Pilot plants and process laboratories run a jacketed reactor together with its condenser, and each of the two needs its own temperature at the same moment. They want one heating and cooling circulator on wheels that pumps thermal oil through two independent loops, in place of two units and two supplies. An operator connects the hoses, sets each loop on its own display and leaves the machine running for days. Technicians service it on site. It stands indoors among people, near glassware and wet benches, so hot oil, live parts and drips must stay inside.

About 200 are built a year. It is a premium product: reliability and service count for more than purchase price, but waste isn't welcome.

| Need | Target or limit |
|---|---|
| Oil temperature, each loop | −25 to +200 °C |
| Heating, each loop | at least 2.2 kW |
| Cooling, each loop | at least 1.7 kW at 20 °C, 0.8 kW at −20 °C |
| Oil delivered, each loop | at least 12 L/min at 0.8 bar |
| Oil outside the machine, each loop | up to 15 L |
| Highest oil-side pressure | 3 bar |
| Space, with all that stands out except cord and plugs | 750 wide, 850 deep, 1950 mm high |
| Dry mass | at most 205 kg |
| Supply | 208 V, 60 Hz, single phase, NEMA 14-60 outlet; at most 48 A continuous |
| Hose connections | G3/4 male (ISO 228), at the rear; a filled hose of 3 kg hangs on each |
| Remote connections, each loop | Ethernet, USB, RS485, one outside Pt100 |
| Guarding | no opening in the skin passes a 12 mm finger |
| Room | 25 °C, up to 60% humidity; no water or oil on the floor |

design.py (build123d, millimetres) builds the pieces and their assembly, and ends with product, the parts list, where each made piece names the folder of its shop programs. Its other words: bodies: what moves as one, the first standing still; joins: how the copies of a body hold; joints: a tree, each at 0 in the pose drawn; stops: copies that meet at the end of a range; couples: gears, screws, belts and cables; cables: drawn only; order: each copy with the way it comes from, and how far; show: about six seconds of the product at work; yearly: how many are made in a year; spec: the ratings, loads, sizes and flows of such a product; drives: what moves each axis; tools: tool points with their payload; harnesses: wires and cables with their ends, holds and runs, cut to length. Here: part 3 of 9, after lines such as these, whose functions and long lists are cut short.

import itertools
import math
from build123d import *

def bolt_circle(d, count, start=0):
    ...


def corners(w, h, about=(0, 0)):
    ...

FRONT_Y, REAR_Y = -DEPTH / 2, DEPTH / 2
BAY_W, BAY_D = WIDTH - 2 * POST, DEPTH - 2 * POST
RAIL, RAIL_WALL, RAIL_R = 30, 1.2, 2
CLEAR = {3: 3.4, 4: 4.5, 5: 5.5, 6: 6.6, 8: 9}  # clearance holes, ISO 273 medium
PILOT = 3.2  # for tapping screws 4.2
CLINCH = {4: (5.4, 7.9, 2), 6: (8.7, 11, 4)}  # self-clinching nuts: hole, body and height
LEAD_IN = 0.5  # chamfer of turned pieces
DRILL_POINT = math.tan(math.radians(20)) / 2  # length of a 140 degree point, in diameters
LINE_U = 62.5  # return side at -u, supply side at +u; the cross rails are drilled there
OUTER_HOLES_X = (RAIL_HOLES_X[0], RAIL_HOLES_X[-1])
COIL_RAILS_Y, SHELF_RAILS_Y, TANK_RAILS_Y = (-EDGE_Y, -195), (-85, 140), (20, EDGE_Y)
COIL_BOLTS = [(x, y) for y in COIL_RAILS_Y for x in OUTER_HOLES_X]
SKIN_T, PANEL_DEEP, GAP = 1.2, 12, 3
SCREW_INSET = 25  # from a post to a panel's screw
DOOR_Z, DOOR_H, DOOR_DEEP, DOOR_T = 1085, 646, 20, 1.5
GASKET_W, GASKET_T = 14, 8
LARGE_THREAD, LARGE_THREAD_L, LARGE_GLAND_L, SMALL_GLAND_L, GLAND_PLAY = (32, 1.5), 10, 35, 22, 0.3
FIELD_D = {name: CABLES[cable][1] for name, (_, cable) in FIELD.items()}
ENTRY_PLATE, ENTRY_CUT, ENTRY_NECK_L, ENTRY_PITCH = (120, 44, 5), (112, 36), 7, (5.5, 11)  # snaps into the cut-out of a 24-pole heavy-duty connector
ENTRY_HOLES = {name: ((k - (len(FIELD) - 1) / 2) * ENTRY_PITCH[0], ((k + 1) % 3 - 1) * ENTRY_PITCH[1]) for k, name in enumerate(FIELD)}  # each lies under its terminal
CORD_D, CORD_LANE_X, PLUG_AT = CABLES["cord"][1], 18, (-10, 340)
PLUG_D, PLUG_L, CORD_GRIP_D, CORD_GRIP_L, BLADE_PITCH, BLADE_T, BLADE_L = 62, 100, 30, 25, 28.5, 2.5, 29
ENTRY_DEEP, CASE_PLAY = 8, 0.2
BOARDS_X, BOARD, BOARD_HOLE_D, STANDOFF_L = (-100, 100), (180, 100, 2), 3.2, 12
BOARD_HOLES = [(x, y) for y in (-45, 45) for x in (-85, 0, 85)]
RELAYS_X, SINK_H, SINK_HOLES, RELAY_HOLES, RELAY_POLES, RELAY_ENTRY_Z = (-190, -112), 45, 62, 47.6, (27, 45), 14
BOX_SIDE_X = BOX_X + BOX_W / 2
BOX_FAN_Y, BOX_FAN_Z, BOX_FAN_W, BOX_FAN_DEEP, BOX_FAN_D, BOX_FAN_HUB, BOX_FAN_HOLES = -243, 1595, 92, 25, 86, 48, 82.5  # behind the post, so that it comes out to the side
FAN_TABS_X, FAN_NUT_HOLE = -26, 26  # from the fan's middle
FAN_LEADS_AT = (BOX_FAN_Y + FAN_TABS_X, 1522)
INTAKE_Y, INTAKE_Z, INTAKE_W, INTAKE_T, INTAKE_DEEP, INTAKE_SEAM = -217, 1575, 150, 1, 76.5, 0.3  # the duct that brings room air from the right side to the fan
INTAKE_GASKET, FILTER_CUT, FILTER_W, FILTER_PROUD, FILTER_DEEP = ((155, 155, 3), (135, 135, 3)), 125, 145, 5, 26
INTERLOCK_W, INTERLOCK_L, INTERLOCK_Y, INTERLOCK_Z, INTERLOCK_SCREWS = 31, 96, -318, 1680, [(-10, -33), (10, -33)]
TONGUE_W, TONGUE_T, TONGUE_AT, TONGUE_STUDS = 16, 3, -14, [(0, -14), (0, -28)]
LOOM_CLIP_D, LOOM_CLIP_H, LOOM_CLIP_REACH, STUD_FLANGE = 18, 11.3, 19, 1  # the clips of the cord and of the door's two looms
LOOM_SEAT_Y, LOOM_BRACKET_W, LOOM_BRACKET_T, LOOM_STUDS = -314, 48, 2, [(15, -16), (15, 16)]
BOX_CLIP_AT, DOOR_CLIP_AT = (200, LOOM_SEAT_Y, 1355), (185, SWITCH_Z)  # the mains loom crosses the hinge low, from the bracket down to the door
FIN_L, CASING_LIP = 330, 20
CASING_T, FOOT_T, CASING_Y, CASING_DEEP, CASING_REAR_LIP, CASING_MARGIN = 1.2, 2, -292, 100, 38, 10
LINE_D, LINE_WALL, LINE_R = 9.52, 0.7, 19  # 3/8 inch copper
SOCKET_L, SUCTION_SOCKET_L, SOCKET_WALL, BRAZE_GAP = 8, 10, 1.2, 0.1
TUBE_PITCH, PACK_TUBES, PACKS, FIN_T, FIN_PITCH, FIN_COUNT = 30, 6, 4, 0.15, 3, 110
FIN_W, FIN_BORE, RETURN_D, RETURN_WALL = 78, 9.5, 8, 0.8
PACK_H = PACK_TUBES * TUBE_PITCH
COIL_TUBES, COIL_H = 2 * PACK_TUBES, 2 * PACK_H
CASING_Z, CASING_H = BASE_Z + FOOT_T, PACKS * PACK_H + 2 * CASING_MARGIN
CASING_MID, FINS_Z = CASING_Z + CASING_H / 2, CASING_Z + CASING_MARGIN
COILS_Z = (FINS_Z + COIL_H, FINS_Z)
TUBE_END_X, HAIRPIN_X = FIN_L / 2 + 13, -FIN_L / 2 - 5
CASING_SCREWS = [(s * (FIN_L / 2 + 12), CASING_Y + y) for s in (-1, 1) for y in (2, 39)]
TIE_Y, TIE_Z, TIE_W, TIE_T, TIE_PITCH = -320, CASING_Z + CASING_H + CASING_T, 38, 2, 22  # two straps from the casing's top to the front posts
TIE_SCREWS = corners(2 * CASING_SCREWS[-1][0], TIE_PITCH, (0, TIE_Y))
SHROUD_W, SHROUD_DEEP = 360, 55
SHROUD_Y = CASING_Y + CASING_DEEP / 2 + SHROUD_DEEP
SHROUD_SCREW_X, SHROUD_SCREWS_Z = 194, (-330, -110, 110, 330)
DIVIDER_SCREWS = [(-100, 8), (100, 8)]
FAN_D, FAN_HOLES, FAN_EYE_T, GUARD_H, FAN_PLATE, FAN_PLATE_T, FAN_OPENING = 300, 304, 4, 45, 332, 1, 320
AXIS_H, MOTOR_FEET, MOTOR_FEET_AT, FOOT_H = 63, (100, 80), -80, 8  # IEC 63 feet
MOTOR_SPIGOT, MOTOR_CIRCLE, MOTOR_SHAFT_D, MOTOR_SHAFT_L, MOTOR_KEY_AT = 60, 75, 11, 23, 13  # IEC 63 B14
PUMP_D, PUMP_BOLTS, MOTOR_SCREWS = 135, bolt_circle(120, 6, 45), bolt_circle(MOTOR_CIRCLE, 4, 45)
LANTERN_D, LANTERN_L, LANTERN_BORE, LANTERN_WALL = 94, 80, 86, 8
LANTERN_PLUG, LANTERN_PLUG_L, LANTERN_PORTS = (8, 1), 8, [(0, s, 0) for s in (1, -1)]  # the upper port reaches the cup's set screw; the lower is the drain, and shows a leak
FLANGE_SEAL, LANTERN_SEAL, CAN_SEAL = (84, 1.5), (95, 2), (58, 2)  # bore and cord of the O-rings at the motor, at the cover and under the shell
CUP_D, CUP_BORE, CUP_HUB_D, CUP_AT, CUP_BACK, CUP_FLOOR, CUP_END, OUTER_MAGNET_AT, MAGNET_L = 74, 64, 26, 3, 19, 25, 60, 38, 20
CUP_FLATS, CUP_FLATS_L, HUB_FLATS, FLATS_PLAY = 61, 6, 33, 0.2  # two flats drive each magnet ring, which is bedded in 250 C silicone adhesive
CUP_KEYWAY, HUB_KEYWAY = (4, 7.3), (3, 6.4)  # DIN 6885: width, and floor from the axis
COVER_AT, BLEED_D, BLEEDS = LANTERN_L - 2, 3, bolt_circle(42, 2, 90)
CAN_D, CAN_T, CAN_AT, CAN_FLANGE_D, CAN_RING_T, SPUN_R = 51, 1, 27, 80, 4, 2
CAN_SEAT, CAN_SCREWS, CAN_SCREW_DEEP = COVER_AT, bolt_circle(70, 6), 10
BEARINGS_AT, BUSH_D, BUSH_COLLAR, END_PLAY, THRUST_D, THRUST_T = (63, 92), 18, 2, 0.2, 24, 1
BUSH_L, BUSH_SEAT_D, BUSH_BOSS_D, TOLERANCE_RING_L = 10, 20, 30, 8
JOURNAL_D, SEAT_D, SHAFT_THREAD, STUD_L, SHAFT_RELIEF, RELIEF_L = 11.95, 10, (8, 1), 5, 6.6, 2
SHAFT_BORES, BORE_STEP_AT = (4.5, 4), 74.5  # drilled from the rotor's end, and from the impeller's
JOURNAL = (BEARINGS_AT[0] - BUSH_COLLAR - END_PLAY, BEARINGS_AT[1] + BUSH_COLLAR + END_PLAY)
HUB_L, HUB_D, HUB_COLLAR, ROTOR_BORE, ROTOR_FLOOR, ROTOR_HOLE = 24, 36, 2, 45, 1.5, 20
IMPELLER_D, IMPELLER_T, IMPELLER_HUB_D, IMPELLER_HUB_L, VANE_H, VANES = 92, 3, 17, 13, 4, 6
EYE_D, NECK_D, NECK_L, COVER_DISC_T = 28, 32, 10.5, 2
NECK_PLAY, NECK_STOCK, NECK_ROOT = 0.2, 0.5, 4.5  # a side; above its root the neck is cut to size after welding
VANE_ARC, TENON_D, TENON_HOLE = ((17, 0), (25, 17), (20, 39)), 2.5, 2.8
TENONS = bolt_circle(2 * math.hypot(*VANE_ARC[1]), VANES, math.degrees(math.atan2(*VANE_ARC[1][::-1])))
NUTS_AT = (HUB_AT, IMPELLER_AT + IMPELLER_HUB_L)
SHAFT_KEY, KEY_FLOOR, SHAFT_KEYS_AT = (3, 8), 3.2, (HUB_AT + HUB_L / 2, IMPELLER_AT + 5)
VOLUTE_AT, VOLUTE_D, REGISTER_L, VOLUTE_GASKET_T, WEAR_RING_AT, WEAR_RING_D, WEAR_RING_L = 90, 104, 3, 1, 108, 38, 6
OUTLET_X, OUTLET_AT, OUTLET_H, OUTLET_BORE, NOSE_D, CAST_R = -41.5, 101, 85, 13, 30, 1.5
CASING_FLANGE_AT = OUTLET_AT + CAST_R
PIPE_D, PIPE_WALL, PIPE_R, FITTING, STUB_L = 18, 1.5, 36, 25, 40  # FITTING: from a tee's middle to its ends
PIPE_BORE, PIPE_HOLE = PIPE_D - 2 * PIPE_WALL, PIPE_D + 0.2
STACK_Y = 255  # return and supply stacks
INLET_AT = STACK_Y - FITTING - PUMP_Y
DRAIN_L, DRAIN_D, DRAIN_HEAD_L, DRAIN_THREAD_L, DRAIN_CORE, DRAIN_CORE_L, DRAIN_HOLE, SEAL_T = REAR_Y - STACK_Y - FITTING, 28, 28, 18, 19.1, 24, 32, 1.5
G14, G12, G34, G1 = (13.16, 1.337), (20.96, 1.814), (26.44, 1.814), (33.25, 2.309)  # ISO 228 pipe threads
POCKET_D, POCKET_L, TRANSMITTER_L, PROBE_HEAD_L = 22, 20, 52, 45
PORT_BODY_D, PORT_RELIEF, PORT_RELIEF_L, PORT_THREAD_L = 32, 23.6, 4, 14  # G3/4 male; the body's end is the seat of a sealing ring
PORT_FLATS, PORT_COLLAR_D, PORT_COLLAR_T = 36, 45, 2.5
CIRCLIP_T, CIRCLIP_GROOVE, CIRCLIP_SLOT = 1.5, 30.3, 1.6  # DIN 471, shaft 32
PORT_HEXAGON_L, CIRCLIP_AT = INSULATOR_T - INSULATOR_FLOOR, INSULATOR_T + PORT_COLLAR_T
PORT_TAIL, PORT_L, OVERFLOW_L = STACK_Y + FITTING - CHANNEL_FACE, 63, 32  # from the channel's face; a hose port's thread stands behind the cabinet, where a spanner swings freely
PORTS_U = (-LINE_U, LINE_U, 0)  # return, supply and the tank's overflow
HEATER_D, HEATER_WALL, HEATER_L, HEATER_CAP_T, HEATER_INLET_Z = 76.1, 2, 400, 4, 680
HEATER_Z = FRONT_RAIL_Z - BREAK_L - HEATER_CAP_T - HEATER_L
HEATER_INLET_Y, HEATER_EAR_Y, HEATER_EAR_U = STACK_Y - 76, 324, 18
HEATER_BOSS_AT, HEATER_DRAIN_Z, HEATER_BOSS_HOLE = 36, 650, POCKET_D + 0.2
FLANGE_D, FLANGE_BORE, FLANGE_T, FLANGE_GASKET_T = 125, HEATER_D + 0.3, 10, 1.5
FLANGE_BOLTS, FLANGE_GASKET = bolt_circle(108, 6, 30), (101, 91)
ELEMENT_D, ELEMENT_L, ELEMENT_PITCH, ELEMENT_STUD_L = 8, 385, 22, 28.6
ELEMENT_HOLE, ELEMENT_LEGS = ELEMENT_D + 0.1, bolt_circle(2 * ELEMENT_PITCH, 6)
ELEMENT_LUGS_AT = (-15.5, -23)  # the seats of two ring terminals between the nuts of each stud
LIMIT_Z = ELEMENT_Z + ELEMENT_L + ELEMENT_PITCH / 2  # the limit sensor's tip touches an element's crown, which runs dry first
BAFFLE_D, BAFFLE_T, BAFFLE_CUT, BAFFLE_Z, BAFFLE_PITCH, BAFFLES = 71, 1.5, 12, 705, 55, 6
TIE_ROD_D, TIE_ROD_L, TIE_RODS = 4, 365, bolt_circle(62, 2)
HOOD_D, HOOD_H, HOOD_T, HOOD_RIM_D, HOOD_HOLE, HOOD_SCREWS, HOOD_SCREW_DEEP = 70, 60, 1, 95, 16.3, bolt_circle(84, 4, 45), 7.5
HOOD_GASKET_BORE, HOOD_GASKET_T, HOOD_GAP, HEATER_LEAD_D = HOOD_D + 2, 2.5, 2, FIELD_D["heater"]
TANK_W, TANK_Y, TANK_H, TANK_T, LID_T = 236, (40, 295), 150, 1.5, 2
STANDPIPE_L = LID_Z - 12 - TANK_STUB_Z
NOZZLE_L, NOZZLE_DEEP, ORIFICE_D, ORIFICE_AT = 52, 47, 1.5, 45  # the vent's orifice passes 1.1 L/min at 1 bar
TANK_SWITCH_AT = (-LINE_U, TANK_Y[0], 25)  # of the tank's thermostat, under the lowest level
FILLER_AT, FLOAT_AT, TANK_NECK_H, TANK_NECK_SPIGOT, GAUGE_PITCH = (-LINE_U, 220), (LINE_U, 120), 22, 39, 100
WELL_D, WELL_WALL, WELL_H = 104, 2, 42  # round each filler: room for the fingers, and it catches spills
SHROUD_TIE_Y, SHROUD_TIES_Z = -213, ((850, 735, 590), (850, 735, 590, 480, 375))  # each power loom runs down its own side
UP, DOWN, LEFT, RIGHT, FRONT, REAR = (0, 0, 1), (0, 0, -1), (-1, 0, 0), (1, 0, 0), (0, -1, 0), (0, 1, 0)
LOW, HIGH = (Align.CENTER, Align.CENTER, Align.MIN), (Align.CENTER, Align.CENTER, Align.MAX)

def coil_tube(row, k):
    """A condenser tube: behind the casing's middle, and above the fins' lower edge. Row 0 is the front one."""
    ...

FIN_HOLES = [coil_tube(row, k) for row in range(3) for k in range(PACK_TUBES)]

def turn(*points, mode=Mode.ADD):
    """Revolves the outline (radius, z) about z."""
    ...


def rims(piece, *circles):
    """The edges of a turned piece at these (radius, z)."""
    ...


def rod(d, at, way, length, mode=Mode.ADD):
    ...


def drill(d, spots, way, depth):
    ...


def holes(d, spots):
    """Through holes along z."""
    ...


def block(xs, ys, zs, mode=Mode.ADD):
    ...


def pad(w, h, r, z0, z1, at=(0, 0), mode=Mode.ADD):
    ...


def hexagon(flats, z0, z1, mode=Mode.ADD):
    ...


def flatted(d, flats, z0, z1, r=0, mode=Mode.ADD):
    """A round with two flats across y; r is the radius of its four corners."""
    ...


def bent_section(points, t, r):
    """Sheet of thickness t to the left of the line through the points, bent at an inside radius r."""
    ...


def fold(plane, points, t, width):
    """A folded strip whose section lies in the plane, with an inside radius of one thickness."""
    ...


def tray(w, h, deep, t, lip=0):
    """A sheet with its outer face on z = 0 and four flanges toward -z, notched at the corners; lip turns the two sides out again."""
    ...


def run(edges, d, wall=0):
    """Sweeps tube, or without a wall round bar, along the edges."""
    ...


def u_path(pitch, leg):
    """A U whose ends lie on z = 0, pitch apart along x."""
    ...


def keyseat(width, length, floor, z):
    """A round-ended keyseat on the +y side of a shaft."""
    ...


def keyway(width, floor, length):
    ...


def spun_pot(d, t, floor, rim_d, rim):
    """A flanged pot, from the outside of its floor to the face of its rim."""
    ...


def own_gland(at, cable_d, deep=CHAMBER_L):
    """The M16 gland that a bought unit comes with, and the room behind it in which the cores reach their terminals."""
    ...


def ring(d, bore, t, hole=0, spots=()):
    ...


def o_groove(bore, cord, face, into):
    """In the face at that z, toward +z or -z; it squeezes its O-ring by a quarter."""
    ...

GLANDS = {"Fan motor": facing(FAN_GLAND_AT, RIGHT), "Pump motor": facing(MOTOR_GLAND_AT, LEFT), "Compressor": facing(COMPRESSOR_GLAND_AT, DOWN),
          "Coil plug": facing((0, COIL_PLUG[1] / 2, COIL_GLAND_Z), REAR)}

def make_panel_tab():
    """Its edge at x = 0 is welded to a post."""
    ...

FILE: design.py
def make_heater_relay():
    with BuildPart() as relay:
        pad(45, 60, 2, 0, 23)
        for s in (-1, 1):
            block((-5.5, 5.5), (s * 18, s * 30), (3, 23), Mode.SUBTRACT)
        holes(CLEAR[4], [(0, s * RELAY_HOLES / 2) for s in (-1, 1)])
        drill(9, [(x, y, 23) for x, y in corners(*RELAY_POLES)], DOWN, 4)  # terminal screws
        with Locations(*[(x, y, RELAY_ENTRY_Z) for x, y in corners(RELAY_POLES[0], 60)]):
            Box(8, 2 * ENTRY_DEEP, 5, mode=Mode.SUBTRACT)
    return relay.part


def make_controller_board():
    with BuildPart() as board:
        Box(*BOARD, align=LOW)
        holes(BOARD_HOLE_D, BOARD_HOLES)
    return board.part


def make_box_fan():
    """Frame and stator of a 92 fan, which blows toward its struts on z = 0."""
    with BuildPart() as fan:
        for z in (0, BOX_FAN_DEEP - 4):
            pad(BOX_FAN_W, BOX_FAN_W, 4, z, z + 4)
        Cylinder(BOX_FAN_W / 2 - 0.2, BOX_FAN_DEEP, align=LOW)
        block((FAN_TABS_X - 8, FAN_TABS_X + 8), (-BOX_FAN_W / 2, -25), (0, BOX_FAN_DEEP))  # carries three tabs 2.8
        Hole(BOX_FAN_D / 2)
        turn((0, 0), (BOX_FAN_HUB / 2, 0), (BOX_FAN_HUB / 2, 3), (18, 3), (18, 22), (0, 22))
        with PolarLocations((BOX_FAN_D + BOX_FAN_HUB) / 4, 3, -90):
            Box((BOX_FAN_D - BOX_FAN_HUB) / 2 + 2, 5, 3, align=LOW)
        holes(4.3, corners(BOX_FAN_HOLES, BOX_FAN_HOLES))
    return fan.part


def make_box_fan_rotor():
    hub, top = BOX_FAN_HUB / 2, BOX_FAN_DEEP - 0.5
    with BuildPart() as rotor:
        with Locations((0, 0, 13.5)), PolarLocations(33, 5):
            Box(24, 26, 1, rotation=(40, 0, 0))
        Cylinder(BOX_FAN_D / 2 - 1, BOX_FAN_DEEP, align=LOW, mode=Mode.INTERSECT)
        turn((0, top), (hub - 2, top), (hub, top - 2), (hub, 3.1), (18.05, 3.1), (18.05, 22.1), (0, 22.1))
    return rotor.part


def make_intake_duct():
    """Its floor lies on the box's side at z = 0, under the fan; x runs to the cabinet's front. The walls run on to close the corners."""
    t, half = INTAKE_T, INTAKE_W / 2
    fan, leads = ((INTAKE_Y - y, z - INTAKE_Z) for y, z in ((BOX_FAN_Y, BOX_FAN_Z), FAN_LEADS_AT))
    with BuildPart() as duct:
        tray(INTAKE_W, INTAKE_W, INTAKE_DEEP, t)
        with Locations((0, 0, -INTAKE_DEEP)), PolarLocations(half - t / 2, 4):
            Box(t, INTAKE_W - 2 * t - INTAKE_SEAM, INTAKE_DEEP - 3 * t, align=LOW)
        holes(BOX_FAN_D, [fan])
        holes(CLEAR[4], corners(BOX_FAN_HOLES, BOX_FAN_HOLES, fan))
        holes(FAN_NUT_HOLE, [leads])
    return duct.part


def make_intake_gasket():
    """On the side panel; the duct's rim sinks into it."""
    with BuildPart() as gasket:
        for outline, mode in zip(INTAKE_GASKET, (Mode.ADD, Mode.SUBTRACT)):
            pad(*outline, 0, GASKET_T, mode=mode)
    return gasket.part


def make_intake_filter():
    """Louvres on the panel z = 0, into which it snaps; they unclip for the mat behind them."""
    neck = FILTER_CUT - 0.4
    with BuildPart() as grille:
        pad(FILTER_W, FILTER_W, 5, 0, FILTER_PROUD)
        chamfer(grille.edges().group_by(Axis.Z)[-1], 3)
        pad(neck, neck, 2, -FILTER_DEEP, 0)
        with BuildSketch(Plane.XZ, Plane.YZ):  # barbs
            Polygon((neck / 2, -8), (neck / 2 + 0.8, -SKIN_T), (-neck / 2 - 0.8, -SKIN_T), (-neck / 2, -8), align=None)
        extrude(amount=10, both=True)
        pad(neck - 3, neck - 3, 1, 2 - FILTER_DEEP, 2, mode=Mode.SUBTRACT)  # room of the filter mat
        with GridLocations(1, 12, 1, 10):
            Box(neck - 10, 8, FILTER_PROUD, align=LOW, mode=Mode.SUBTRACT)
        with GridLocations(12, 40, 10, 3):  # these bars guard the fan while the mat is out
            Box(10, 37, FILTER_DEEP, align=HIGH, mode=Mode.SUBTRACT)
    return grille.part


def make_loom_bracket():
    """Its foot lies on the box's side at z = 0, and the clip of the door's mains loom on its face x = 0."""
    reach = BOX_SIDE_X - SKIN_T - BOX_CLIP_AT[0]
    with BuildPart() as bracket:
        fold(Plane.XZ, [(-LOOM_BRACKET_T, reach + 4), (-LOOM_BRACKET_T, 0), (LOOM_STUDS[0][0] + 8, 0)], LOOM_BRACKET_T, LOOM_BRACKET_W)
        holes(CLEAR[5], LOOM_STUDS)
        drill(PILOT, [(0, 0, reach - LOOM_CLIP_REACH)], LEFT, LOOM_BRACKET_T)
    return bracket.part


def make_door_switch():
    """Its back lies on z = 0 and its top on y = 0; the tongue enters the head from -x."""
    half = INTERLOCK_W / 2
    with BuildPart() as switch:
        pad(INTERLOCK_W, INTERLOCK_L, 2, 0, INTERLOCK_W, (0, -INTERLOCK_L / 2))
        with Locations((0, 2 * TONGUE_AT, half)):  # the head turns on the body
            Box(INTERLOCK_W, 1, INTERLOCK_W, mode=Mode.SUBTRACT)
            Box(INTERLOCK_W - 2, 1, INTERLOCK_W - 2)
        with Locations((-6, TONGUE_AT, half)):
            Box(INTERLOCK_W, TONGUE_T + 2, TONGUE_W + 3, mode=Mode.SUBTRACT)
        holes(4.3, INTERLOCK_SCREWS)
        drill(20, [(0, -INTERLOCK_L, half)], REAR, ENTRY_DEEP)  # cable entry M20
    return switch.part


def make_switch_tongue():
    """Its foot lies on the door at z = 0."""
    reach = INTERLOCK_Y + 6 - FRONT_Y - DOOR_T
    with BuildPart() as tongue:
        fold(Plane.YZ, [(TONGUE_STUDS[1][1] - 8, 0), (TONGUE_T / 2, 0), (TONGUE_T / 2, reach)], TONGUE_T, TONGUE_W)
        holes(7, TONGUE_STUDS)
        block((-4, 4), (-TONGUE_T, TONGUE_T), (reach - 11, reach - 4), Mode.SUBTRACT)  # draws the switch's cam round
    return tongue.part


def ring_lug(length, barrel, bore):
    mouth = (length, 0, barrel / 2 + 0.3)
    with BuildPart() as lug:
        Cylinder(5, 1, align=LOW)
        block((0, length), (-bore / 2, bore / 2), (0, 1))
        rod(barrel, mouth, LEFT, length / 2)
        drill(bore, [mouth], LEFT, length / 2 - 1)
        Hole(2.65)
    return lug.part


def make_mains_plug():
    """NEMA 14-60P: two line blades, an unused neutral blade across them, and a longer earth pin. The cord goes in at z = 0."""
    with BuildPart() as plug:
        turn((0, 0), (CORD_GRIP_D / 2, 0), (CORD_GRIP_D / 2, CORD_GRIP_L), (PLUG_D / 2, 2 * CORD_GRIP_L), (PLUG_D / 2, PLUG_L), (0, PLUG_L))
        fillet(plug.edges().filter_by(GeomType.CIRCLE), 3)
        drill(CORD_D, [(0, 0, 0)], UP, 1)
        with Locations(*[Pos(s * BLADE_PITCH / 2, 0, PLUG_L) for s in (-1, 1)], Location((0, -22, PLUG_L), (0, 0, 90))):
            Box(BLADE_T, 10, BLADE_L, align=LOW)
        rod(6.2, (0, 21, PLUG_L), UP, BLADE_L + 3)
    return plug.part


def large_gland(bore):
    """M32 x 1.5."""
    r = LARGE_THREAD[0] / 2
    with BuildPart() as gland:
        turn((0, -LARGE_THREAD_L), (r, -LARGE_THREAD_L), (r, 0), (19, 0), (19, 2), (15.5, 2), (15.5, 27), (17, 27), (14, LARGE_GLAND_L), (0, LARGE_GLAND_L))
        hexagon(36, 2, 8)
        hexagon(36, 14, 27)
        Hole(bore / 2)
    return gland.part

def make_entry_plate():
    """Its flange lies on the box's floor at z = 0. Each cable is pushed through a membrane of its own, which seals and grips it."""
    w, h = (size - 0.4 for size in ENTRY_CUT)
    with BuildPart() as plate:
        pad(*ENTRY_PLATE[:2], 4, 0, ENTRY_PLATE[2])
        pad(w, h, 2, -ENTRY_NECK_L, 0)
        with BuildSketch(Plane.YZ):  # barbs
            Polygon((h / 2, -ENTRY_NECK_L), (h / 2 + 0.6, -SKIN_T), (-h / 2 - 0.6, -SKIN_T), (-h / 2, -ENTRY_NECK_L), align=None)
        extrude(amount=w / 4, both=True)
        pad(w - 2.4, h - 2.4, 1, -ENTRY_NECK_L, 0, mode=Mode.SUBTRACT)
        for name, at in ENTRY_HOLES.items():
            holes(FIELD_D[name], [at])
    return plate.part


# ======== Condenser and fans


def make_fin_pack():
    """Collared plate fins; the tubes are expanded into them."""
    spots = [(*at, 0) for at in FIN_HOLES]
    length = (FIN_COUNT - 1) * FIN_PITCH + FIN_T
    with BuildPart() as pack:
        with Locations(*[(0, PACK_H / 2, k * FIN_PITCH) for k in range(FIN_COUNT)]):
            Box(FIN_W, PACK_H, FIN_T, align=LOW)
        with Locations(*spots):
            Cylinder(FIN_BORE / 2 + FIN_T, length, align=LOW)
        drill(FIN_BORE, spots, UP, length)
    return pack.part


def make_hairpin():
    with BuildPart() as hairpin:
        run(u_path(TUBE_PITCH, TUBE_END_X - HAIRPIN_X), LINE_D, LINE_WALL)
    return hairpin.part


def make_return_bend():
    """Its legs are brazed into the hairpins' ends."""
    with BuildPart() as bend:
        run(u_path(TUBE_PITCH, 2 * SOCKET_L), RETURN_D, RETURN_WALL)
    return bend.part


def make_right_end_plate():
    """The fins end at z = 0; x runs to the cabinet's front."""
    t, half = CASING_T, CASING_DEEP / 2
    tubes = [coil_tube(row, k) for row in range(3) for k in range(PACKS * PACK_TUBES)]
    with BuildPart() as plate:
        fold(Plane.XZ, [(half, -CASING_LIP), (half, 0), (-half, 0), (-half, -CASING_REAR_LIP)], t, CASING_H - 4 * t)
        fold(Plane.YZ, [(CASING_H / 2, -CASING_LIP), (CASING_H / 2, 0), (-CASING_H / 2, 0), (-CASING_H / 2, -CASING_LIP)], t, CASING_DEEP - 4 * t)
        holes(LINE_D + 0.2, [(-y, FINS_Z + z - CASING_MID) for y, z in tubes])
        drill(PILOT, [(CASING_Y - y, -CASING_H / 2, FIN_L / 2 - x) for x, y in CASING_SCREWS if x > 0], REAR, CASING_H)
        drill(PILOT, [(CASING_Y - y, 0, FIN_L / 2 - x) for x, y in TIE_SCREWS if x > 0], REAR, CASING_H)
        drill(PILOT, [(0, z, FIN_L / 2 - SHROUD_SCREW_X) for z in SHROUD_SCREWS_Z], LEFT, half)
    return plate.part


def make_left_end_plate():
    right = make_right_end_plate()
    with BuildPart() as plate:
        add(right)
        mirror(about=Plane.YZ, mode=Mode.REPLACE)
    return plate.part


def make_coil_foot():
    front = CASING_Y - CASING_DEEP / 2 - 2 * FOOT_T
    with BuildPart() as foot:
        fold(Plane.YZ, [(front, 14), (front, 0), (COIL_RAILS_Y[1] + RAIL / 2, 0)], FOOT_T, 2 * OUTER_HOLES_X[1] + 20)
        holes(CLEAR[6], COIL_BOLTS)
        holes(CLEAR[4], CASING_SCREWS)
    return foot.part


def make_coil_top():
    front = CASING_Y - CASING_DEEP / 2 - 2 * CASING_T
    with BuildPart() as top:
        fold(Plane.YZ, [(CASING_Y + CASING_DEEP / 2, CASING_T), (front, CASING_T), (front, CASING_T - CASING_LIP)], CASING_T, FIN_L + 2 * CASING_LIP)
        holes(CLEAR[4], CASING_SCREWS + TIE_SCREWS)
    return top.part


def make_coil_lug():
    """Its edge at x = 0 is welded to a front post."""
    tab = make_panel_tab()
    with BuildPart() as lug:
        add(tab)
        holes(CLEAR[6], [(SCREW_INSET, 0)])
    return lug.part


def make_coil_tie():
    """Holds the top of the condenser and its fans to a post, which stands at x = 0; the slot takes up the welded frame's tolerance."""
    reach = BAY_W / 2 - TIE_SCREWS[-1][0]
    with BuildPart() as strap:
        block((SCREW_INSET - 13, reach + 8), (-TIE_W / 2, TIE_W / 2), (0, TIE_T))
        fillet(strap.edges().filter_by(Axis.Z), 5)
        holes(CLEAR[4], [(reach, s * TIE_PITCH / 2) for s in (-1, 1)])
        with BuildSketch(), Locations((SCREW_INSET, 0)):
            SlotCenterToCenter(4, CLEAR[6])
        extrude(amount=TIE_T, mode=Mode.SUBTRACT)
    return strap.part


def make_fan_shroud():
    fans = [(0, z + COIL_H / 2 - CASING_MID) for z in COILS_Z]
    with BuildPart() as shroud:
        tray(SHROUD_W, CASING_H, SHROUD_DEEP, CASING_T, lip=FIN_L / 2 + CASING_REAR_LIP - SHROUD_W / 2)
        holes(FAN_OPENING, fans)
        holes(CLINCH[6][0], [spot for at in fans for spot in corners(FAN_HOLES, FAN_HOLES, at)])
        holes(CLEAR[4], [(s * SHROUD_SCREW_X, z) for s in (-1, 1) for z in SHROUD_SCREWS_Z] + DIVIDER_SCREWS)
        for way, heights in zip((RIGHT, LEFT), SHROUD_TIES_Z):
            drill(PILOT, [(0, z - CASING_MID, SHROUD_TIE_Y - SHROUD_Y) for z in heights], way, SHROUD_W)
    return shroud.part


def make_shroud_divider():
    """Keeps one circuit's fan from drawing air back through the other's; its flange lies on y = 0."""
    wide, narrow = SHROUD_W / 2 - 2, FIN_L / 2 - 1
    step, fins = CASING_T + 1 - SHROUD_DEEP, CASING_Y + FIN_W / 2 + 1 - SHROUD_Y + CASING_T
    with BuildPart() as divider:
        fold(Plane.YZ, [(fins, 0), (0, 0), (0, 2 * DIVIDER_SCREWS[0][1])], CASING_T, 2 * narrow)
        block((-wide, wide), (step, -3 * CASING_T), (0, CASING_T))
        drill(PILOT, [(x, 0, z) for x, z in DIVIDER_SCREWS], FRONT, CASING_T)
    return divider.part


def make_fan_motor():
    """The stator in its wire basket, whose eyes lie on the wall plate at z = 0; the air leaves through the nozzle toward +z."""
    throat, basket, reach = FAN_D / 2 + 3, FAN_D // 2 + 13, FAN_HOLES / math.sqrt(2)
    with BuildPart() as motor:
        pad(FAN_PLATE, FAN_PLATE, 6, -FAN_PLATE_T, 0)
        Hole(throat)
        revolve(Plane.XZ * bent_section([(throat + 6, -26), (throat, -18), (throat, 20)], FAN_PLATE_T, 12), Axis.Z)
        turn((0, -15), (15, -15), (15, 26), (50, 26), (50, GUARD_H + 3), (0, GUARD_H + 3))
        pad(70, 70, 8, GUARD_H, 72)  # terminal box with the run capacitor
        own_gland(GLANDS["Fan motor"], FIELD_D["fan"])
        for x, y in bolt_circle(2, 4, 45):
            arm = [(reach + 9, FAN_EYE_T), (basket + 2, FAN_EYE_T), (basket + 2, GUARD_H + 2), (40, GUARD_H + 2)]
            fold(Plane((0, 0, 0), x_dir=(x, y, 0), z_dir=(y, -x, 0)), arm, FAN_EYE_T, 14)
        for r, z in [(r, GUARD_H) for r in range(58, basket - 2, 9)] + [(basket, z) for z in range(10, GUARD_H - 2, 9)]:
            turn((r - 1, z - 1), (r + 1, z - 1), (r + 1, z + 1), (r - 1, z + 1))
        holes(CLEAR[6], corners(FAN_HOLES, FAN_HOLES))
    return motor.part


def make_fan_rotor():
    with BuildPart() as blade:
        Box(2 * FAN_D, FAN_D, 1.5, rotation=(-22, 0, 0))
        with BuildSketch():
            Polygon((35, -20), (FAN_D / 2, -58), (FAN_D / 2, 78), (35, 20), align=None)
            Circle(FAN_D / 2 - 0.5, mode=Mode.INTERSECT)
        extrude(amount=GUARD_H, both=True, mode=Mode.INTERSECT)
    with BuildPart() as rotor:
        turn((0, -25), (40, -25), (46, -19), (46, 25), (15.05, 25), (15.05, -15.1), (0, -15.1))
        with PolarLocations(0, 5):
            add(blade.part)
    return rotor.part


# ======== Magnetically coupled pump


def make_pump_motor():
    """IEC 63 B34: feet and a B14 flange."""
    with BuildPart() as motor:
        spigot = MOTOR_SPIGOT / 2 - 0.02
        turn((0, 2.5), (spigot, 2.5), (spigot, 0), (45, 0), (45, -9), (31, -9), (31, -14), (54, -22), (54, -135), (59, -135), (59, -180), (50, -190), (0, -190))
        with Locations((0, 0, -80)), PolarLocations(56, 20):  # cooling fins
            Box(8, 2, 104)
        block((-40, 40), (45, 104), (-115, -35))  # terminal box with the run capacitor
        own_gland(GLANDS["Pump motor"], FIELD_D["pump"])
        for s in (-1, 1):
            block((s * 30, s * 60), (-AXIS_H, FOOT_H - AXIS_H), (MOTOR_FEET_AT - 50, MOTOR_FEET_AT + 50))
            block((s * 30, s * 39), (-AXIS_H, -35), (MOTOR_FEET_AT - 50, MOTOR_FEET_AT + 50))
        feet = corners(*MOTOR_FEET, (0, MOTOR_FEET_AT))
        drill(7, [(x, -AXIS_H, z) for x, z in feet], REAR, FOOT_H)
        drill(17, [(x, FOOT_H - AXIS_H, z) for x, z in feet], REAR, 22)
        drill(5, [(x, y, 0) for x, y in MOTOR_SCREWS], DOWN, 9)
        drill(12.1, [(0, 0, 2.5)], DOWN, 152.6)
        drill(56.6, [(0, 0, -49.9)], DOWN, 60.2)
    return motor.part


def make_motor_shaft():
    r = MOTOR_SHAFT_D / 2 - 0.01
    with BuildPart() as shaft:
        turn((0, -150), (6, -150), (6, -110), (28, -110), (28, -50), (6, -50), (6, 0), (r, 0), (r, MOTOR_SHAFT_L - 0.5), (r - 0.5, MOTOR_SHAFT_L), (0, MOTOR_SHAFT_L))
        keyseat(4, 16, MOTOR_SHAFT_D / 2 - 2.5, MOTOR_KEY_AT)
    return shaft.part


def parallel_key(width, length):
    with BuildPart() as key:
        with BuildSketch(Plane((0, 0, 0), x_dir=UP, z_dir=REAR)):
            SlotOverall(length, width)
        extrude(amount=width)
    return key.part


def make_lantern():
    """Takes the IEC 63 B14 spigot at one end and the pump cover's at the other; its thin stainless wall passes only 0.3 W/K from the oil to the motor.
    Two O-rings, two plugs and sealant on its screws shut the room's air out, so that no frost grows on the cold shell."""
    spigot, bore, wall, rim, flange = MOTOR_SPIGOT / 2, LANTERN_BORE / 2, LANTERN_D / 2, PUMP_D / 2, LANTERN_L - LANTERN_WALL
    with BuildPart() as lantern:
        turn((spigot, 0), (wall, 0), (wall, flange), (rim, flange), (rim, LANTERN_L), (bore, LANTERN_L), (bore, LANTERN_WALL), (spigot, LANTERN_WALL))
        chamfer(rims(lantern, (spigot, 0), (wall, 0), (rim, LANTERN_L), (bore, LANTERN_L)), LEAD_IN)
        fillet(rims(lantern, (wall, flange)), 3)
        holes(CLEAR[5], MOTOR_SCREWS)
        holes(CLEAR[6], PUMP_BOLTS)
        o_groove(*FLANGE_SEAL, 0, 1)
        o_groove(*LANTERN_SEAL, LANTERN_L, -1)
        for way in LANTERN_PORTS:
            drill(LANTERN_PLUG[0], [(0, 0, MOTOR_KEY_AT)], way, PUMP_D)
    return lantern.part


def make_lantern_plug():
    """DIN 909; it seals in its thread."""
    with BuildPart() as plug:
        Cylinder(LANTERN_PLUG[0] / 2, LANTERN_PLUG_L, align=HIGH)
        chamfer(plug.edges().group_by(Axis.Z)[0], LEAD_IN)
        hexagon(7, 0, 4.5)
    return plug.part


def make_magnet_cup(milled=True):
    """Keyed hub 11; the cup is the outer magnets' back iron. Its turned seat centres their ring, and two flats at the seat's foot drive it."""
    bore, hub, rim, seat, step = MOTOR_SHAFT_D / 2, CUP_HUB_D / 2, CUP_D / 2, CUP_BORE / 2, OUTER_MAGNET_AT + CUP_FLATS_L
    with BuildPart() as cup:
        turn((bore, CUP_AT), (hub, CUP_AT), (hub, CUP_BACK), (rim, CUP_BACK), (rim, CUP_END), (seat, CUP_END), (seat, step), (seat - 2, step), (seat - 2, CUP_FLOOR), (bore, CUP_FLOOR))
        chamfer(rims(cup, (bore, CUP_AT), (hub, CUP_AT), (rim, CUP_END), (seat, CUP_END)), LEAD_IN)
        if milled:
            flatted(CUP_BORE, CUP_FLATS, OUTER_MAGNET_AT, step, mode=Mode.SUBTRACT)
        keyway(*CUP_KEYWAY, CUP_FLOOR)
        drill(4, [(0, 0, MOTOR_KEY_AT)], RIGHT, CUP_HUB_D)
    return cup.part


def make_outer_magnets():
    with BuildPart() as magnet:
        flatted(CUP_BORE - 0.1, CUP_FLATS - FLATS_PLAY, 0, MAGNET_L, 8)  # its corners are rounder than those that the cutter leaves in the cup
        holes(CAN_D + 2, [(0, 0)])
        chamfer(magnet.faces().filter_by(Axis.Z).edges(), LEAD_IN)
    return magnet.part


def make_inner_magnets():
    with BuildPart() as magnet:
        Cylinder((ROTOR_BORE - 0.1) / 2, MAGNET_L, align=LOW)
        flatted(HUB_D + 0.1, HUB_FLATS, 0, MAGNET_L, mode=Mode.SUBTRACT)
        chamfer(magnet.faces().filter_by(Axis.Z).edges(), LEAD_IN)
    return magnet.part


def make_containment_shell():
    with BuildPart() as shell:
        spun_pot(CAN_D, CAN_T, CAN_AT, CAN_FLANGE_D, CAN_SEAT)
        holes(CLEAR[4], CAN_SCREWS)
    return shell.part


def make_shell_ring():
    return ring(CAN_FLANGE_D, CAN_D + 5, CAN_RING_T, CLEAR[4], CAN_SCREWS)


def make_pump_cover(grooved=True):
    """Closes the casing and carries both bushes; two holes bleed oil to them and to the shell."""
    (back, front), bore, pilot, rim, spigot, seat = BEARINGS_AT, BUSH_SEAT_D / 2, LANTERN_BORE / 2 - 0.05, PUMP_D / 2, VOLUTE_D / 2 - 0.05, VOLUTE_AT - VOLUTE_GASKET_T
    boss = BUSH_BOSS_D / 2
    with BuildPart() as cover:
        turn((bore, back), (boss, back), (boss, COVER_AT), (pilot, COVER_AT), (pilot, LANTERN_L), (rim, LANTERN_L), (rim, seat), (spigot, seat), (spigot, front), (bore, front))
        chamfer(rims(cover, (bore, back), (boss, back), (pilot, COVER_AT), (rim, seat), (spigot, front), (bore, front)), LEAD_IN)
        fillet(rims(cover, (boss, COVER_AT)), 2)
        holes(CLEAR[6], PUMP_BOLTS)
        holes(BLEED_D, BLEEDS)
        if grooved:
            o_groove(*CAN_SEAL, COVER_AT, 1)
        drill(4, [(x, y, COVER_AT) for x, y in CAN_SCREWS], UP, CAN_SCREW_DEEP)
    return cover.part


def make_pump_bush():
    bore, seat, collar = 6, BUSH_D / 2, THRUST_D / 2
    with BuildPart() as bush:
        turn((bore, -BUSH_COLLAR), (collar, -BUSH_COLLAR), (collar, 0), (seat, 0), (seat, BUSH_L), (bore, BUSH_L))
        chamfer(rims(bush, (seat, BUSH_L)), LEAD_IN)
    return bush.part


def make_tolerance_ring():
    """Its waves are squeezed 0.12 on the diameter, so it keeps its grip when the cover outgrows the ceramic bush by 0.04 at 200 C."""
    return ring(BUSH_SEAT_D + 0.06, BUSH_D - 0.06, TOLERANCE_RING_L)


def make_pump_shaft():
    """Hollow, so that the bleed oil returns to the impeller's eye."""
    journal, seat, screw, relief = JOURNAL_D / 2, (SEAT_D - 0.03) / 2, SHAFT_THREAD[0] / 2, SHAFT_RELIEF / 2
    with BuildPart() as shaft:
        turn((0, JOURNAL[0]), (journal, JOURNAL[0]), (journal, JOURNAL[1]), (0, JOURNAL[1]))
        for out, shoulder, nut in zip((-1, 1), JOURNAL, NUTS_AT):
            step, end = nut - out * RELIEF_L, nut + out * STUD_L
            turn((0, shoulder), (seat, shoulder), (seat, step), (relief, step), (relief, nut), (screw, nut), (screw, end), (0, end))
            chamfer(rims(shaft, (seat, step)), LEAD_IN)
            chamfer(rims(shaft, (screw, end)), 0.7)
        for bore, way in zip(SHAFT_BORES, (DOWN, UP)):
            drill(bore, [(0, 0, BORE_STEP_AT)], way, NUTS_AT[1] - NUTS_AT[0])
        for z in SHAFT_KEYS_AT:
            keyseat(*SHAFT_KEY, KEY_FLOOR, z)
    return shaft.part


def make_rotor_hub():
    """Keyed hub 10; the inner magnets drive it by two flats on their seat."""
    bore, nose, seat, collar = SEAT_D / 2, ROTOR_HOLE / 2 - 0.02, HUB_D / 2, ROTOR_BORE / 2 - 0.02
    with BuildPart() as hub:
        turn((bore, 0), (nose, 0), (nose, ROTOR_FLOOR), (seat, ROTOR_FLOOR), (seat, HUB_L - HUB_COLLAR), (collar, HUB_L - HUB_COLLAR), (collar, HUB_L), (bore, HUB_L))
        chamfer(rims(hub, (bore, 0), (seat, ROTOR_FLOOR), (bore, HUB_L)), LEAD_IN)
        for s in (-1, 1):
            block((-seat, seat), (s * (HUB_FLATS - FLATS_PLAY) / 2, s * collar), (0, HUB_L - HUB_COLLAR), Mode.SUBTRACT)
        keyway(*HUB_KEYWAY, HUB_L)
    return hub.part


def make_rotor_sleeve():
    """Shuts the inner magnets in: it is pulse-welded all round to the hub's nose and to its collar, between copper chills."""
    bore, hole = ROTOR_BORE / 2, ROTOR_HOLE / 2
    with BuildPart() as sleeve:
        turn((hole, 0), (bore + 1, 0), (bore + 1, HUB_L), (bore, HUB_L), (bore, ROTOR_FLOOR), (hole, ROTOR_FLOOR))
        chamfer(rims(sleeve, (bore, HUB_L)), LEAD_IN)
    return sleeve.part


def make_impeller():
    """Keyed hub 10; backward-curved vanes, each with a tenon that places the shroud and is plug-welded from outside."""
    bore, hub, rim = SEAT_D / 2, IMPELLER_HUB_D / 2, IMPELLER_D / 2
    vane = Edge.make_three_point_arc(*VANE_ARC)
    with BuildPart() as impeller:
        turn((bore, 0), (rim, 0), (rim, IMPELLER_T), (hub, IMPELLER_T), (hub, IMPELLER_HUB_L), (bore, IMPELLER_HUB_L))
        chamfer(rims(impeller, (bore, 0)), LEAD_IN)
        fillet(rims(impeller, (hub, IMPELLER_T)), 3)
        with BuildSketch(Plane.XY.offset(IMPELLER_T)):
            with PolarLocations(0, VANES):
                SlotArc(vane, 3)
        extrude(amount=VANE_H, dir=UP)
        fillet(impeller.edges(Select.LAST).group_by(Axis.Z)[0], 0.8)
        with Locations(*[(*at, IMPELLER_T + VANE_H) for at in TENONS]):
            Cylinder(TENON_D / 2, COVER_DISC_T, align=LOW)
        keyway(*HUB_KEYWAY, IMPELLER_HUB_L)
    return impeller.part


def make_impeller_shroud(trued=True):
    """Its neck is cut true to the impeller's bore once the two are welded."""
    eye, neck, rim = EYE_D / 2, NECK_D / 2 - NECK_PLAY, IMPELLER_D / 2
    root = neck + NECK_STOCK
    with BuildPart() as shroud:
        turn((eye, 0), (rim, 0), (rim, COVER_DISC_T), (root, COVER_DISC_T), (root, NECK_L), (eye, NECK_L))
        chamfer(rims(shroud, (root, NECK_L)), NECK_STOCK + LEAD_IN)
        fillet(rims(shroud, (eye, 0), (root, COVER_DISC_T)), 2)
        holes(TENON_HOLE, TENONS)
        if trued:
            turn((neck, NECK_ROOT), (rim, NECK_ROOT), (rim, NECK_L), (neck, NECK_L), mode=Mode.SUBTRACT)
    return shroud.part


def make_wear_ring():
    bore, seat = NECK_D / 2, WEAR_RING_D / 2 + 0.035  # aluminium bronze grows with heat as the casing does
    with BuildPart() as liner:
        turn((bore, 0), (seat, 0), (seat, WEAR_RING_L), (bore, WEAR_RING_L))
        chamfer(rims(liner, (seat, WEAR_RING_L)), LEAD_IN)
    return liner.part


def make_pump_casing():
    """A concentric casing with an axial inlet and a tangential outlet, both butt-weld ends for tube 18."""
    rim, register, seat, pipe = PUMP_D / 2, VOLUTE_D / 2, WEAR_RING_D / 2, PIPE_D / 2
    room, wall, step, front, floor = register - 1, register + 4, VOLUTE_AT + REGISTER_L, WEAR_RING_AT + 4, WEAR_RING_AT + WEAR_RING_L
    flange, nose = [(rim, CASING_FLANGE_AT), (wall, CASING_FLANGE_AT)], [(23, front), (22, floor + 3), (NOSE_D / 2, floor + 3), (pipe, floor + 9)]
    with BuildPart() as passage:
        turn((0, VOLUTE_AT), (register, VOLUTE_AT), (register, step), (room, step), (room, WEAR_RING_AT), (seat, WEAR_RING_AT), (seat, floor), (EYE_D / 2, floor),
             (PIPE_BORE / 2, floor + 6), (PIPE_BORE / 2, INLET_AT), (0, INLET_AT))
        fillet(rims(passage, (room, WEAR_RING_AT)), CAST_R)
    with BuildPart() as casing:
        turn((0, VOLUTE_AT), (rim, VOLUTE_AT), *flange, (wall, front), *nose, (pipe, INLET_AT), (0, INLET_AT))
        fillet(rims(casing, *flange, (wall, front), *nose), CAST_R)
        rod(PIPE_D, (OUTLET_X, 0, OUTLET_AT), REAR, OUTLET_H)
        fillet(casing.edges(Select.NEW), 0.8)
        add(passage.part, mode=Mode.SUBTRACT)
        chamfer(rims(casing, (register, VOLUTE_AT), (seat, WEAR_RING_AT)), LEAD_IN)
        drill(OUTLET_BORE, [(OUTLET_X, 0, OUTLET_AT)], REAR, OUTLET_H)
        holes(6, PUMP_BOLTS)
    return casing.part


# ======== Heater


def make_heater_shell():
    with BuildPart() as shell:
        Cylinder(HEATER_D / 2, HEATER_L, align=LOW)
        Hole(HEATER_D / 2 - HEATER_WALL)
        drill(PIPE_HOLE, [(0, 0, HEATER_INLET_Z - HEATER_Z)], FRONT, HEATER_D)
        drill(HEATER_BOSS_HOLE, [(0, 0, HEATER_DRAIN_Z - HEATER_Z)], REAR, HEATER_D)
        drill(HEATER_BOSS_HOLE, [(0, 0, LIMIT_Z - HEATER_Z)], FRONT, HEATER_D)
    return shell.part


def heater_cap_plate(z, mode=Mode.ADD):
    reach = HEATER_EAR_Y - STACK_Y + 11
    rod(HEATER_D + 8, (0, 0, z), UP, HEATER_CAP_T, mode)
    pad(2 * HEATER_EAR_U + 22, reach, 5, z, z + HEATER_CAP_T, (0, reach / 2), mode)


def make_heater_cap():
    """Closes the shell; the heater hangs by its ear on two insulating spacers under the port channel."""
    with BuildPart() as cap:
        heater_cap_plate(0)
        Hole(PIPE_HOLE / 2)
        holes(CLEAR[6], [(s * HEATER_EAR_U, HEATER_EAR_Y - STACK_Y) for s in (-1, 1)])
    return cap.part


def make_heater_flange():
    with BuildPart() as flange:
        Cylinder(FLANGE_D / 2, FLANGE_T, align=LOW)
        Hole(FLANGE_BORE / 2)
        chamfer(rims(flange, (FLANGE_BORE / 2, FLANGE_T)), 1.5)  # bevel for the weld
        holes(6, FLANGE_BOLTS)
    return flange.part


def make_heater_gasket():
    """A narrow ring, centred by the six bolts, which press it with 30 N/mm2."""
    return ring(*FLANGE_GASKET, FLANGE_GASKET_T)


def make_element_flange():
    with BuildPart() as flange:
        Cylinder(FLANGE_D / 2, FLANGE_T, align=LOW)
        holes(ELEMENT_HOLE, ELEMENT_LEGS)
        holes(CLEAR[6], FLANGE_BOLTS)
        drill(4, [(x, y, 0) for x, y in HOOD_SCREWS], UP, HOOD_SCREW_DEEP)
    return flange.part


def make_heating_element():
    """A sheathed hairpin with a ceramic bead, nuts and a stud at each cold end."""
    with BuildPart() as element:
        run(u_path(ELEMENT_PITCH, ELEMENT_L), ELEMENT_D)
        for x in (-ELEMENT_PITCH / 2, ELEMENT_PITCH / 2):
            rod(4, (x, 0, 0), DOWN, ELEMENT_STUD_L)
            for top, seat in zip((0, *ELEMENT_LUGS_AT), (*ELEMENT_LUGS_AT, -27)):
                rod(7.5, (x, 0, top), DOWN, top - seat - 1)
    return element.part


def make_heater_baffle():
    """Steadies the elements, and turns the oil across them so that it doesn't char on their sheaths."""
    with BuildPart() as baffle:
        Cylinder(BAFFLE_D / 2, BAFFLE_T, align=LOW)
        block((-BAFFLE_D, BAFFLE_D), (BAFFLE_CUT, BAFFLE_D), (0, BAFFLE_T), Mode.SUBTRACT)
        fillet(baffle.edges().filter_by(Axis.Z).group_by(Axis.Y)[-1], 2)
        holes(ELEMENT_D + 0.4, ELEMENT_LEGS)
        holes(TIE_ROD_D + 0.2, TIE_RODS)
        holes(CLEAR[6], [(0, 0)])
    return baffle.part


def make_tie_rod():
    with BuildPart() as bar:
        Cylinder(TIE_ROD_D / 2, TIE_ROD_L, align=LOW)
    return bar.part


def make_terminal_hood():
    with BuildPart() as hood:
        spun_pot(HOOD_D, HOOD_T, -HOOD_H, HOOD_RIM_D, 0)
        Hole(HOOD_HOLE / 2)
        holes(CLEAR[4], HOOD_SCREWS)
    return hood.part


def make_hood_gasket():
    """Keeps damp air from the element ends while the oil is cold."""
    return ring(HOOD_RIM_D, HOOD_GASKET_BORE, HOOD_GASKET_T, CLEAR[4], HOOD_SCREWS)


def make_heater_drain():
    """G1/4. A hose is pushed on the nozzle, and the small hexagon is slackened to lift the cone off its seat."""
    with BuildPart() as cock:
        turn((3, -12), (G14[0] / 2, -12), (G14[0] / 2, 0), (4.5, 0), (4.5, 21), (5.5, 21), (4.5, 26), (5.5, 26), (4.5, 31), (3, 31), (3, 8), (0, 8), (0, 2), (3, 2))
        hexagon(19, 0, 8)
        hexagon(13, 10, 16)
    return cock.part


def temperature_probe(length):
    """Pt100 in a 6 mm sheath, G1/4."""
    with BuildPart() as probe:
        turn((0, -length), (3, -length), (3, -12), (G14[0] / 2, -12), (G14[0] / 2, 0), (5, 0), (5, 30), (3, PROBE_HEAD_L), (0, PROBE_HEAD_L))
        hexagon(19, 0, 8)
    return probe.part


# ======== Expansion tank


def make_tank_trough():
    """Front, bottom and rear in one."""
    front, rear = TANK_Y
    with BuildPart() as trough:
        fold(Plane.YZ, [(front, TANK_H), (front, 0), (rear, 0), (rear, TANK_H)], TANK_T, TANK_W)
        holes(PIPE_HOLE, [(u, STACK_Y) for u in PORTS_U])
        drill(12, [(0, rear, (TANK_H + s * GAUGE_PITCH) / 2) for s in (-1, 1)], FRONT, TANK_T)
        drill(12, [TANK_SWITCH_AT], REAR, TANK_T)
    return trough.part


def make_tank_end():
    """Stands 3 beyond the trough, for a fillet weld."""
    half = (TANK_Y[1] - TANK_Y[0]) / 2 + 3
    with BuildPart() as end:
        block((-half, half), (-3, TANK_H), (0, TANK_T))
        fillet(end.edges().filter_by(Axis.Z).group_by(Axis.Y)[0], 5)
    return end.part


def make_tank_lid():
    """Runs on under two cross rails, from which the tank hangs."""
    front, rear = TANK_RAILS_Y
    with BuildPart() as lid:
        pad(TANK_W + 10, rear - front + 24, 5, 0, LID_T, (0, (front + rear) / 2))
        holes(CLEAR[6], [(s * LINE_U, y) for y in TANK_RAILS_Y for s in (-1, 1)])
        holes(TANK_NECK_SPIGOT + 0.2, [FILLER_AT, FLOAT_AT])
    return lid.part


def make_tank_neck():
    """G1 port."""
    bore, spigot = G1[0] / 2, TANK_NECK_SPIGOT / 2
    with BuildPart() as neck:
        turn((bore, -LID_T), (spigot, -LID_T), (spigot, 0), (22, 0), (22, TANK_NECK_H - 0.5), (21.5, TANK_NECK_H), (bore + 0.3, TANK_NECK_H), (bore, TANK_NECK_H - 0.3))
    return neck.part


def make_filler_well():
    return ring(WELL_D, WELL_D - 2 * WELL_WALL, WELL_H)


def make_filler_cap():
    with BuildPart() as cap:
        turn((0, -14), (G1[0] / 2, -14), (G1[0] / 2, 0), (24, 0), (24, 20), (22, 22), (0, 22))
        drill(6, [(x, y, 4) for x, y in bolt_circle(51, 12)], UP, 20)  # finger flutes
        drill(8, [(0, 0, -14)], UP, 22)  # breather
        drill(3, [(0, 0, 6)], RIGHT, 25)
    return cap.part


def make_float_switch():
    with BuildPart() as switch:
        turn((0, -160), (4, -160), (4, -152), (14, -148), (14, -126), (4, -122), (4, -14), (G1[0] / 2, -14), (G1[0] / 2, 0), (6, 0), (6, 14), (0, 14))
        hexagon(41, 0, 8)
    return switch.part

def make_level_gauge():
    with BuildPart() as gauge:
        pad(30, GAUGE_PITCH + 30, 6, 0, 20)
        pad(12, GAUGE_PITCH - 26, 5, 17, 20, mode=Mode.SUBTRACT)
        holes(13.4, [(0, s * GAUGE_PITCH / 2) for s in (-1, 1)])
        drill(8, [(0, -GAUGE_PITCH / 2, 10)], REAR, GAUGE_PITCH)
    return gauge.part


def make_gauge_bolt():
    with BuildPart() as bolt:
        Cylinder(G14[0] / 2, 32, align=HIGH)
        hexagon(19, 0, 6)
        drill(6, [(0, 0, -7)], DOWN, 25)
        drill(5, [(0, -10, -10)], REAR, 20)
    return bolt.part


# ======== Oil pipes and fittings


def make_weld_stub():
    return ring(PIPE_D, PIPE_BORE, STUB_L)


def make_vent_nozzle():
    """Ends the vent line in the tank. Its top is shut; air and a little oil leave by an orifice along the floor, away from outlet and standpipe."""
    pipe, bore = PIPE_D / 2, PIPE_BORE / 2
    with BuildPart() as nozzle:
        turn((bore, 0), (pipe, 0), (pipe, NOZZLE_L), (0, NOZZLE_L), (0, NOZZLE_DEEP + DRILL_POINT * PIPE_BORE), (bore, NOZZLE_DEEP))
        drill(ORIFICE_D, [(0, 0, ORIFICE_AT)], FRONT, PIPE_D)
    return nozzle.part


def make_standpipe():
    """Oil that rises too high in the tank leaves by it."""
    return ring(PIPE_D, PIPE_BORE, STANDPIPE_L)


def make_drain_port():
    """G1/2 port on a tail for a butt weld."""
    tail, head, shoulder = PIPE_D / 2, DRAIN_D / 2, DRAIN_L - DRAIN_HEAD_L
    with BuildPart() as port:
        turn((0, 0), (tail, 0), (tail, shoulder - head + tail), (head, shoulder), (head, DRAIN_L), (0, DRAIN_L))
        Hole(PIPE_BORE / 2)
        with Locations((0, 0, DRAIN_L - DRAIN_CORE_L)):
            Cylinder(DRAIN_CORE / 2, DRAIN_CORE_L, align=LOW, mode=Mode.SUBTRACT)
            Cone(0, DRAIN_CORE / 2, DRILL_POINT * DRAIN_CORE, align=HIGH, mode=Mode.SUBTRACT)
        drill(G12[0], [(0, 0, DRAIN_L)], DOWN, DRAIN_THREAD_L)
        chamfer(rims(port, (head, DRAIN_L)), LEAD_IN)
    return port.part


def screw_plug(d, length, collar, head, flats):
    """DIN 908."""
    with BuildPart() as plug:
        turn((0, -length), (d / 2 - 1, -length), (d / 2, 1 - length), (d / 2, 0), (collar / 2, 0), (collar / 2, head), (0, head))
        chamfer(rims(plug, (collar / 2, head)), LEAD_IN)
        hexagon(flats, head - 7, head, Mode.SUBTRACT)
    return plug.part


def make_pressure_transmitter():
    """G1/4, with its M12 plug."""
    with BuildPart() as transmitter:
        turn((1.75, -12), (G14[0] / 2, -12), (G14[0] / 2, 0), (10.5, 0), (10.5, 38), (6, 38), (6, TRANSMITTER_L), (0, TRANSMITTER_L), (0, 6), (1.75, 6))
        hexagon(22, 0, 10)
    return transmitter.part


def make_sensor_boss():
    """G1/4 port."""
    return ring(POCKET_D, G14[0], POCKET_L)


def male_port(length):
    """G3/4 male with a flat seat; its tail goes through the port channel to a butt weld."""
    neck, thread, start = PORT_RELIEF / 2, G34[0] / 2, length - PORT_THREAD_L
    body = start - PORT_RELIEF_L
    turn((0, PORT_TAIL), (PIPE_D / 2, PORT_TAIL), (PIPE_D / 2, body), (neck, body), (neck, start), (thread, start), (thread, length - 1.5), (thread - 1.5, length), (0, length))
    holes(PIPE_BORE, [(0, 0)])


def make_hose_port():
    """It is welded to its pipe first, in a steel jig. The insulator then goes on from outside, over thread and body, and a circlip holds it against the hexagon."""
    body, groove, end = PORT_BODY_D / 2, CIRCLIP_GROOVE / 2, PORT_L - PORT_THREAD_L - PORT_RELIEF_L
    with BuildPart() as port:
        turn((0, 0), (body, 0), (body, CIRCLIP_AT), (groove, CIRCLIP_AT), (groove, CIRCLIP_AT + CIRCLIP_SLOT), (body, CIRCLIP_AT + CIRCLIP_SLOT), (body, end), (0, end))
        chamfer(rims(port, (body, end)), LEAD_IN)
        hexagon(PORT_FLATS, 0, PORT_HEXAGON_L)
        male_port(PORT_L)
    return port.part
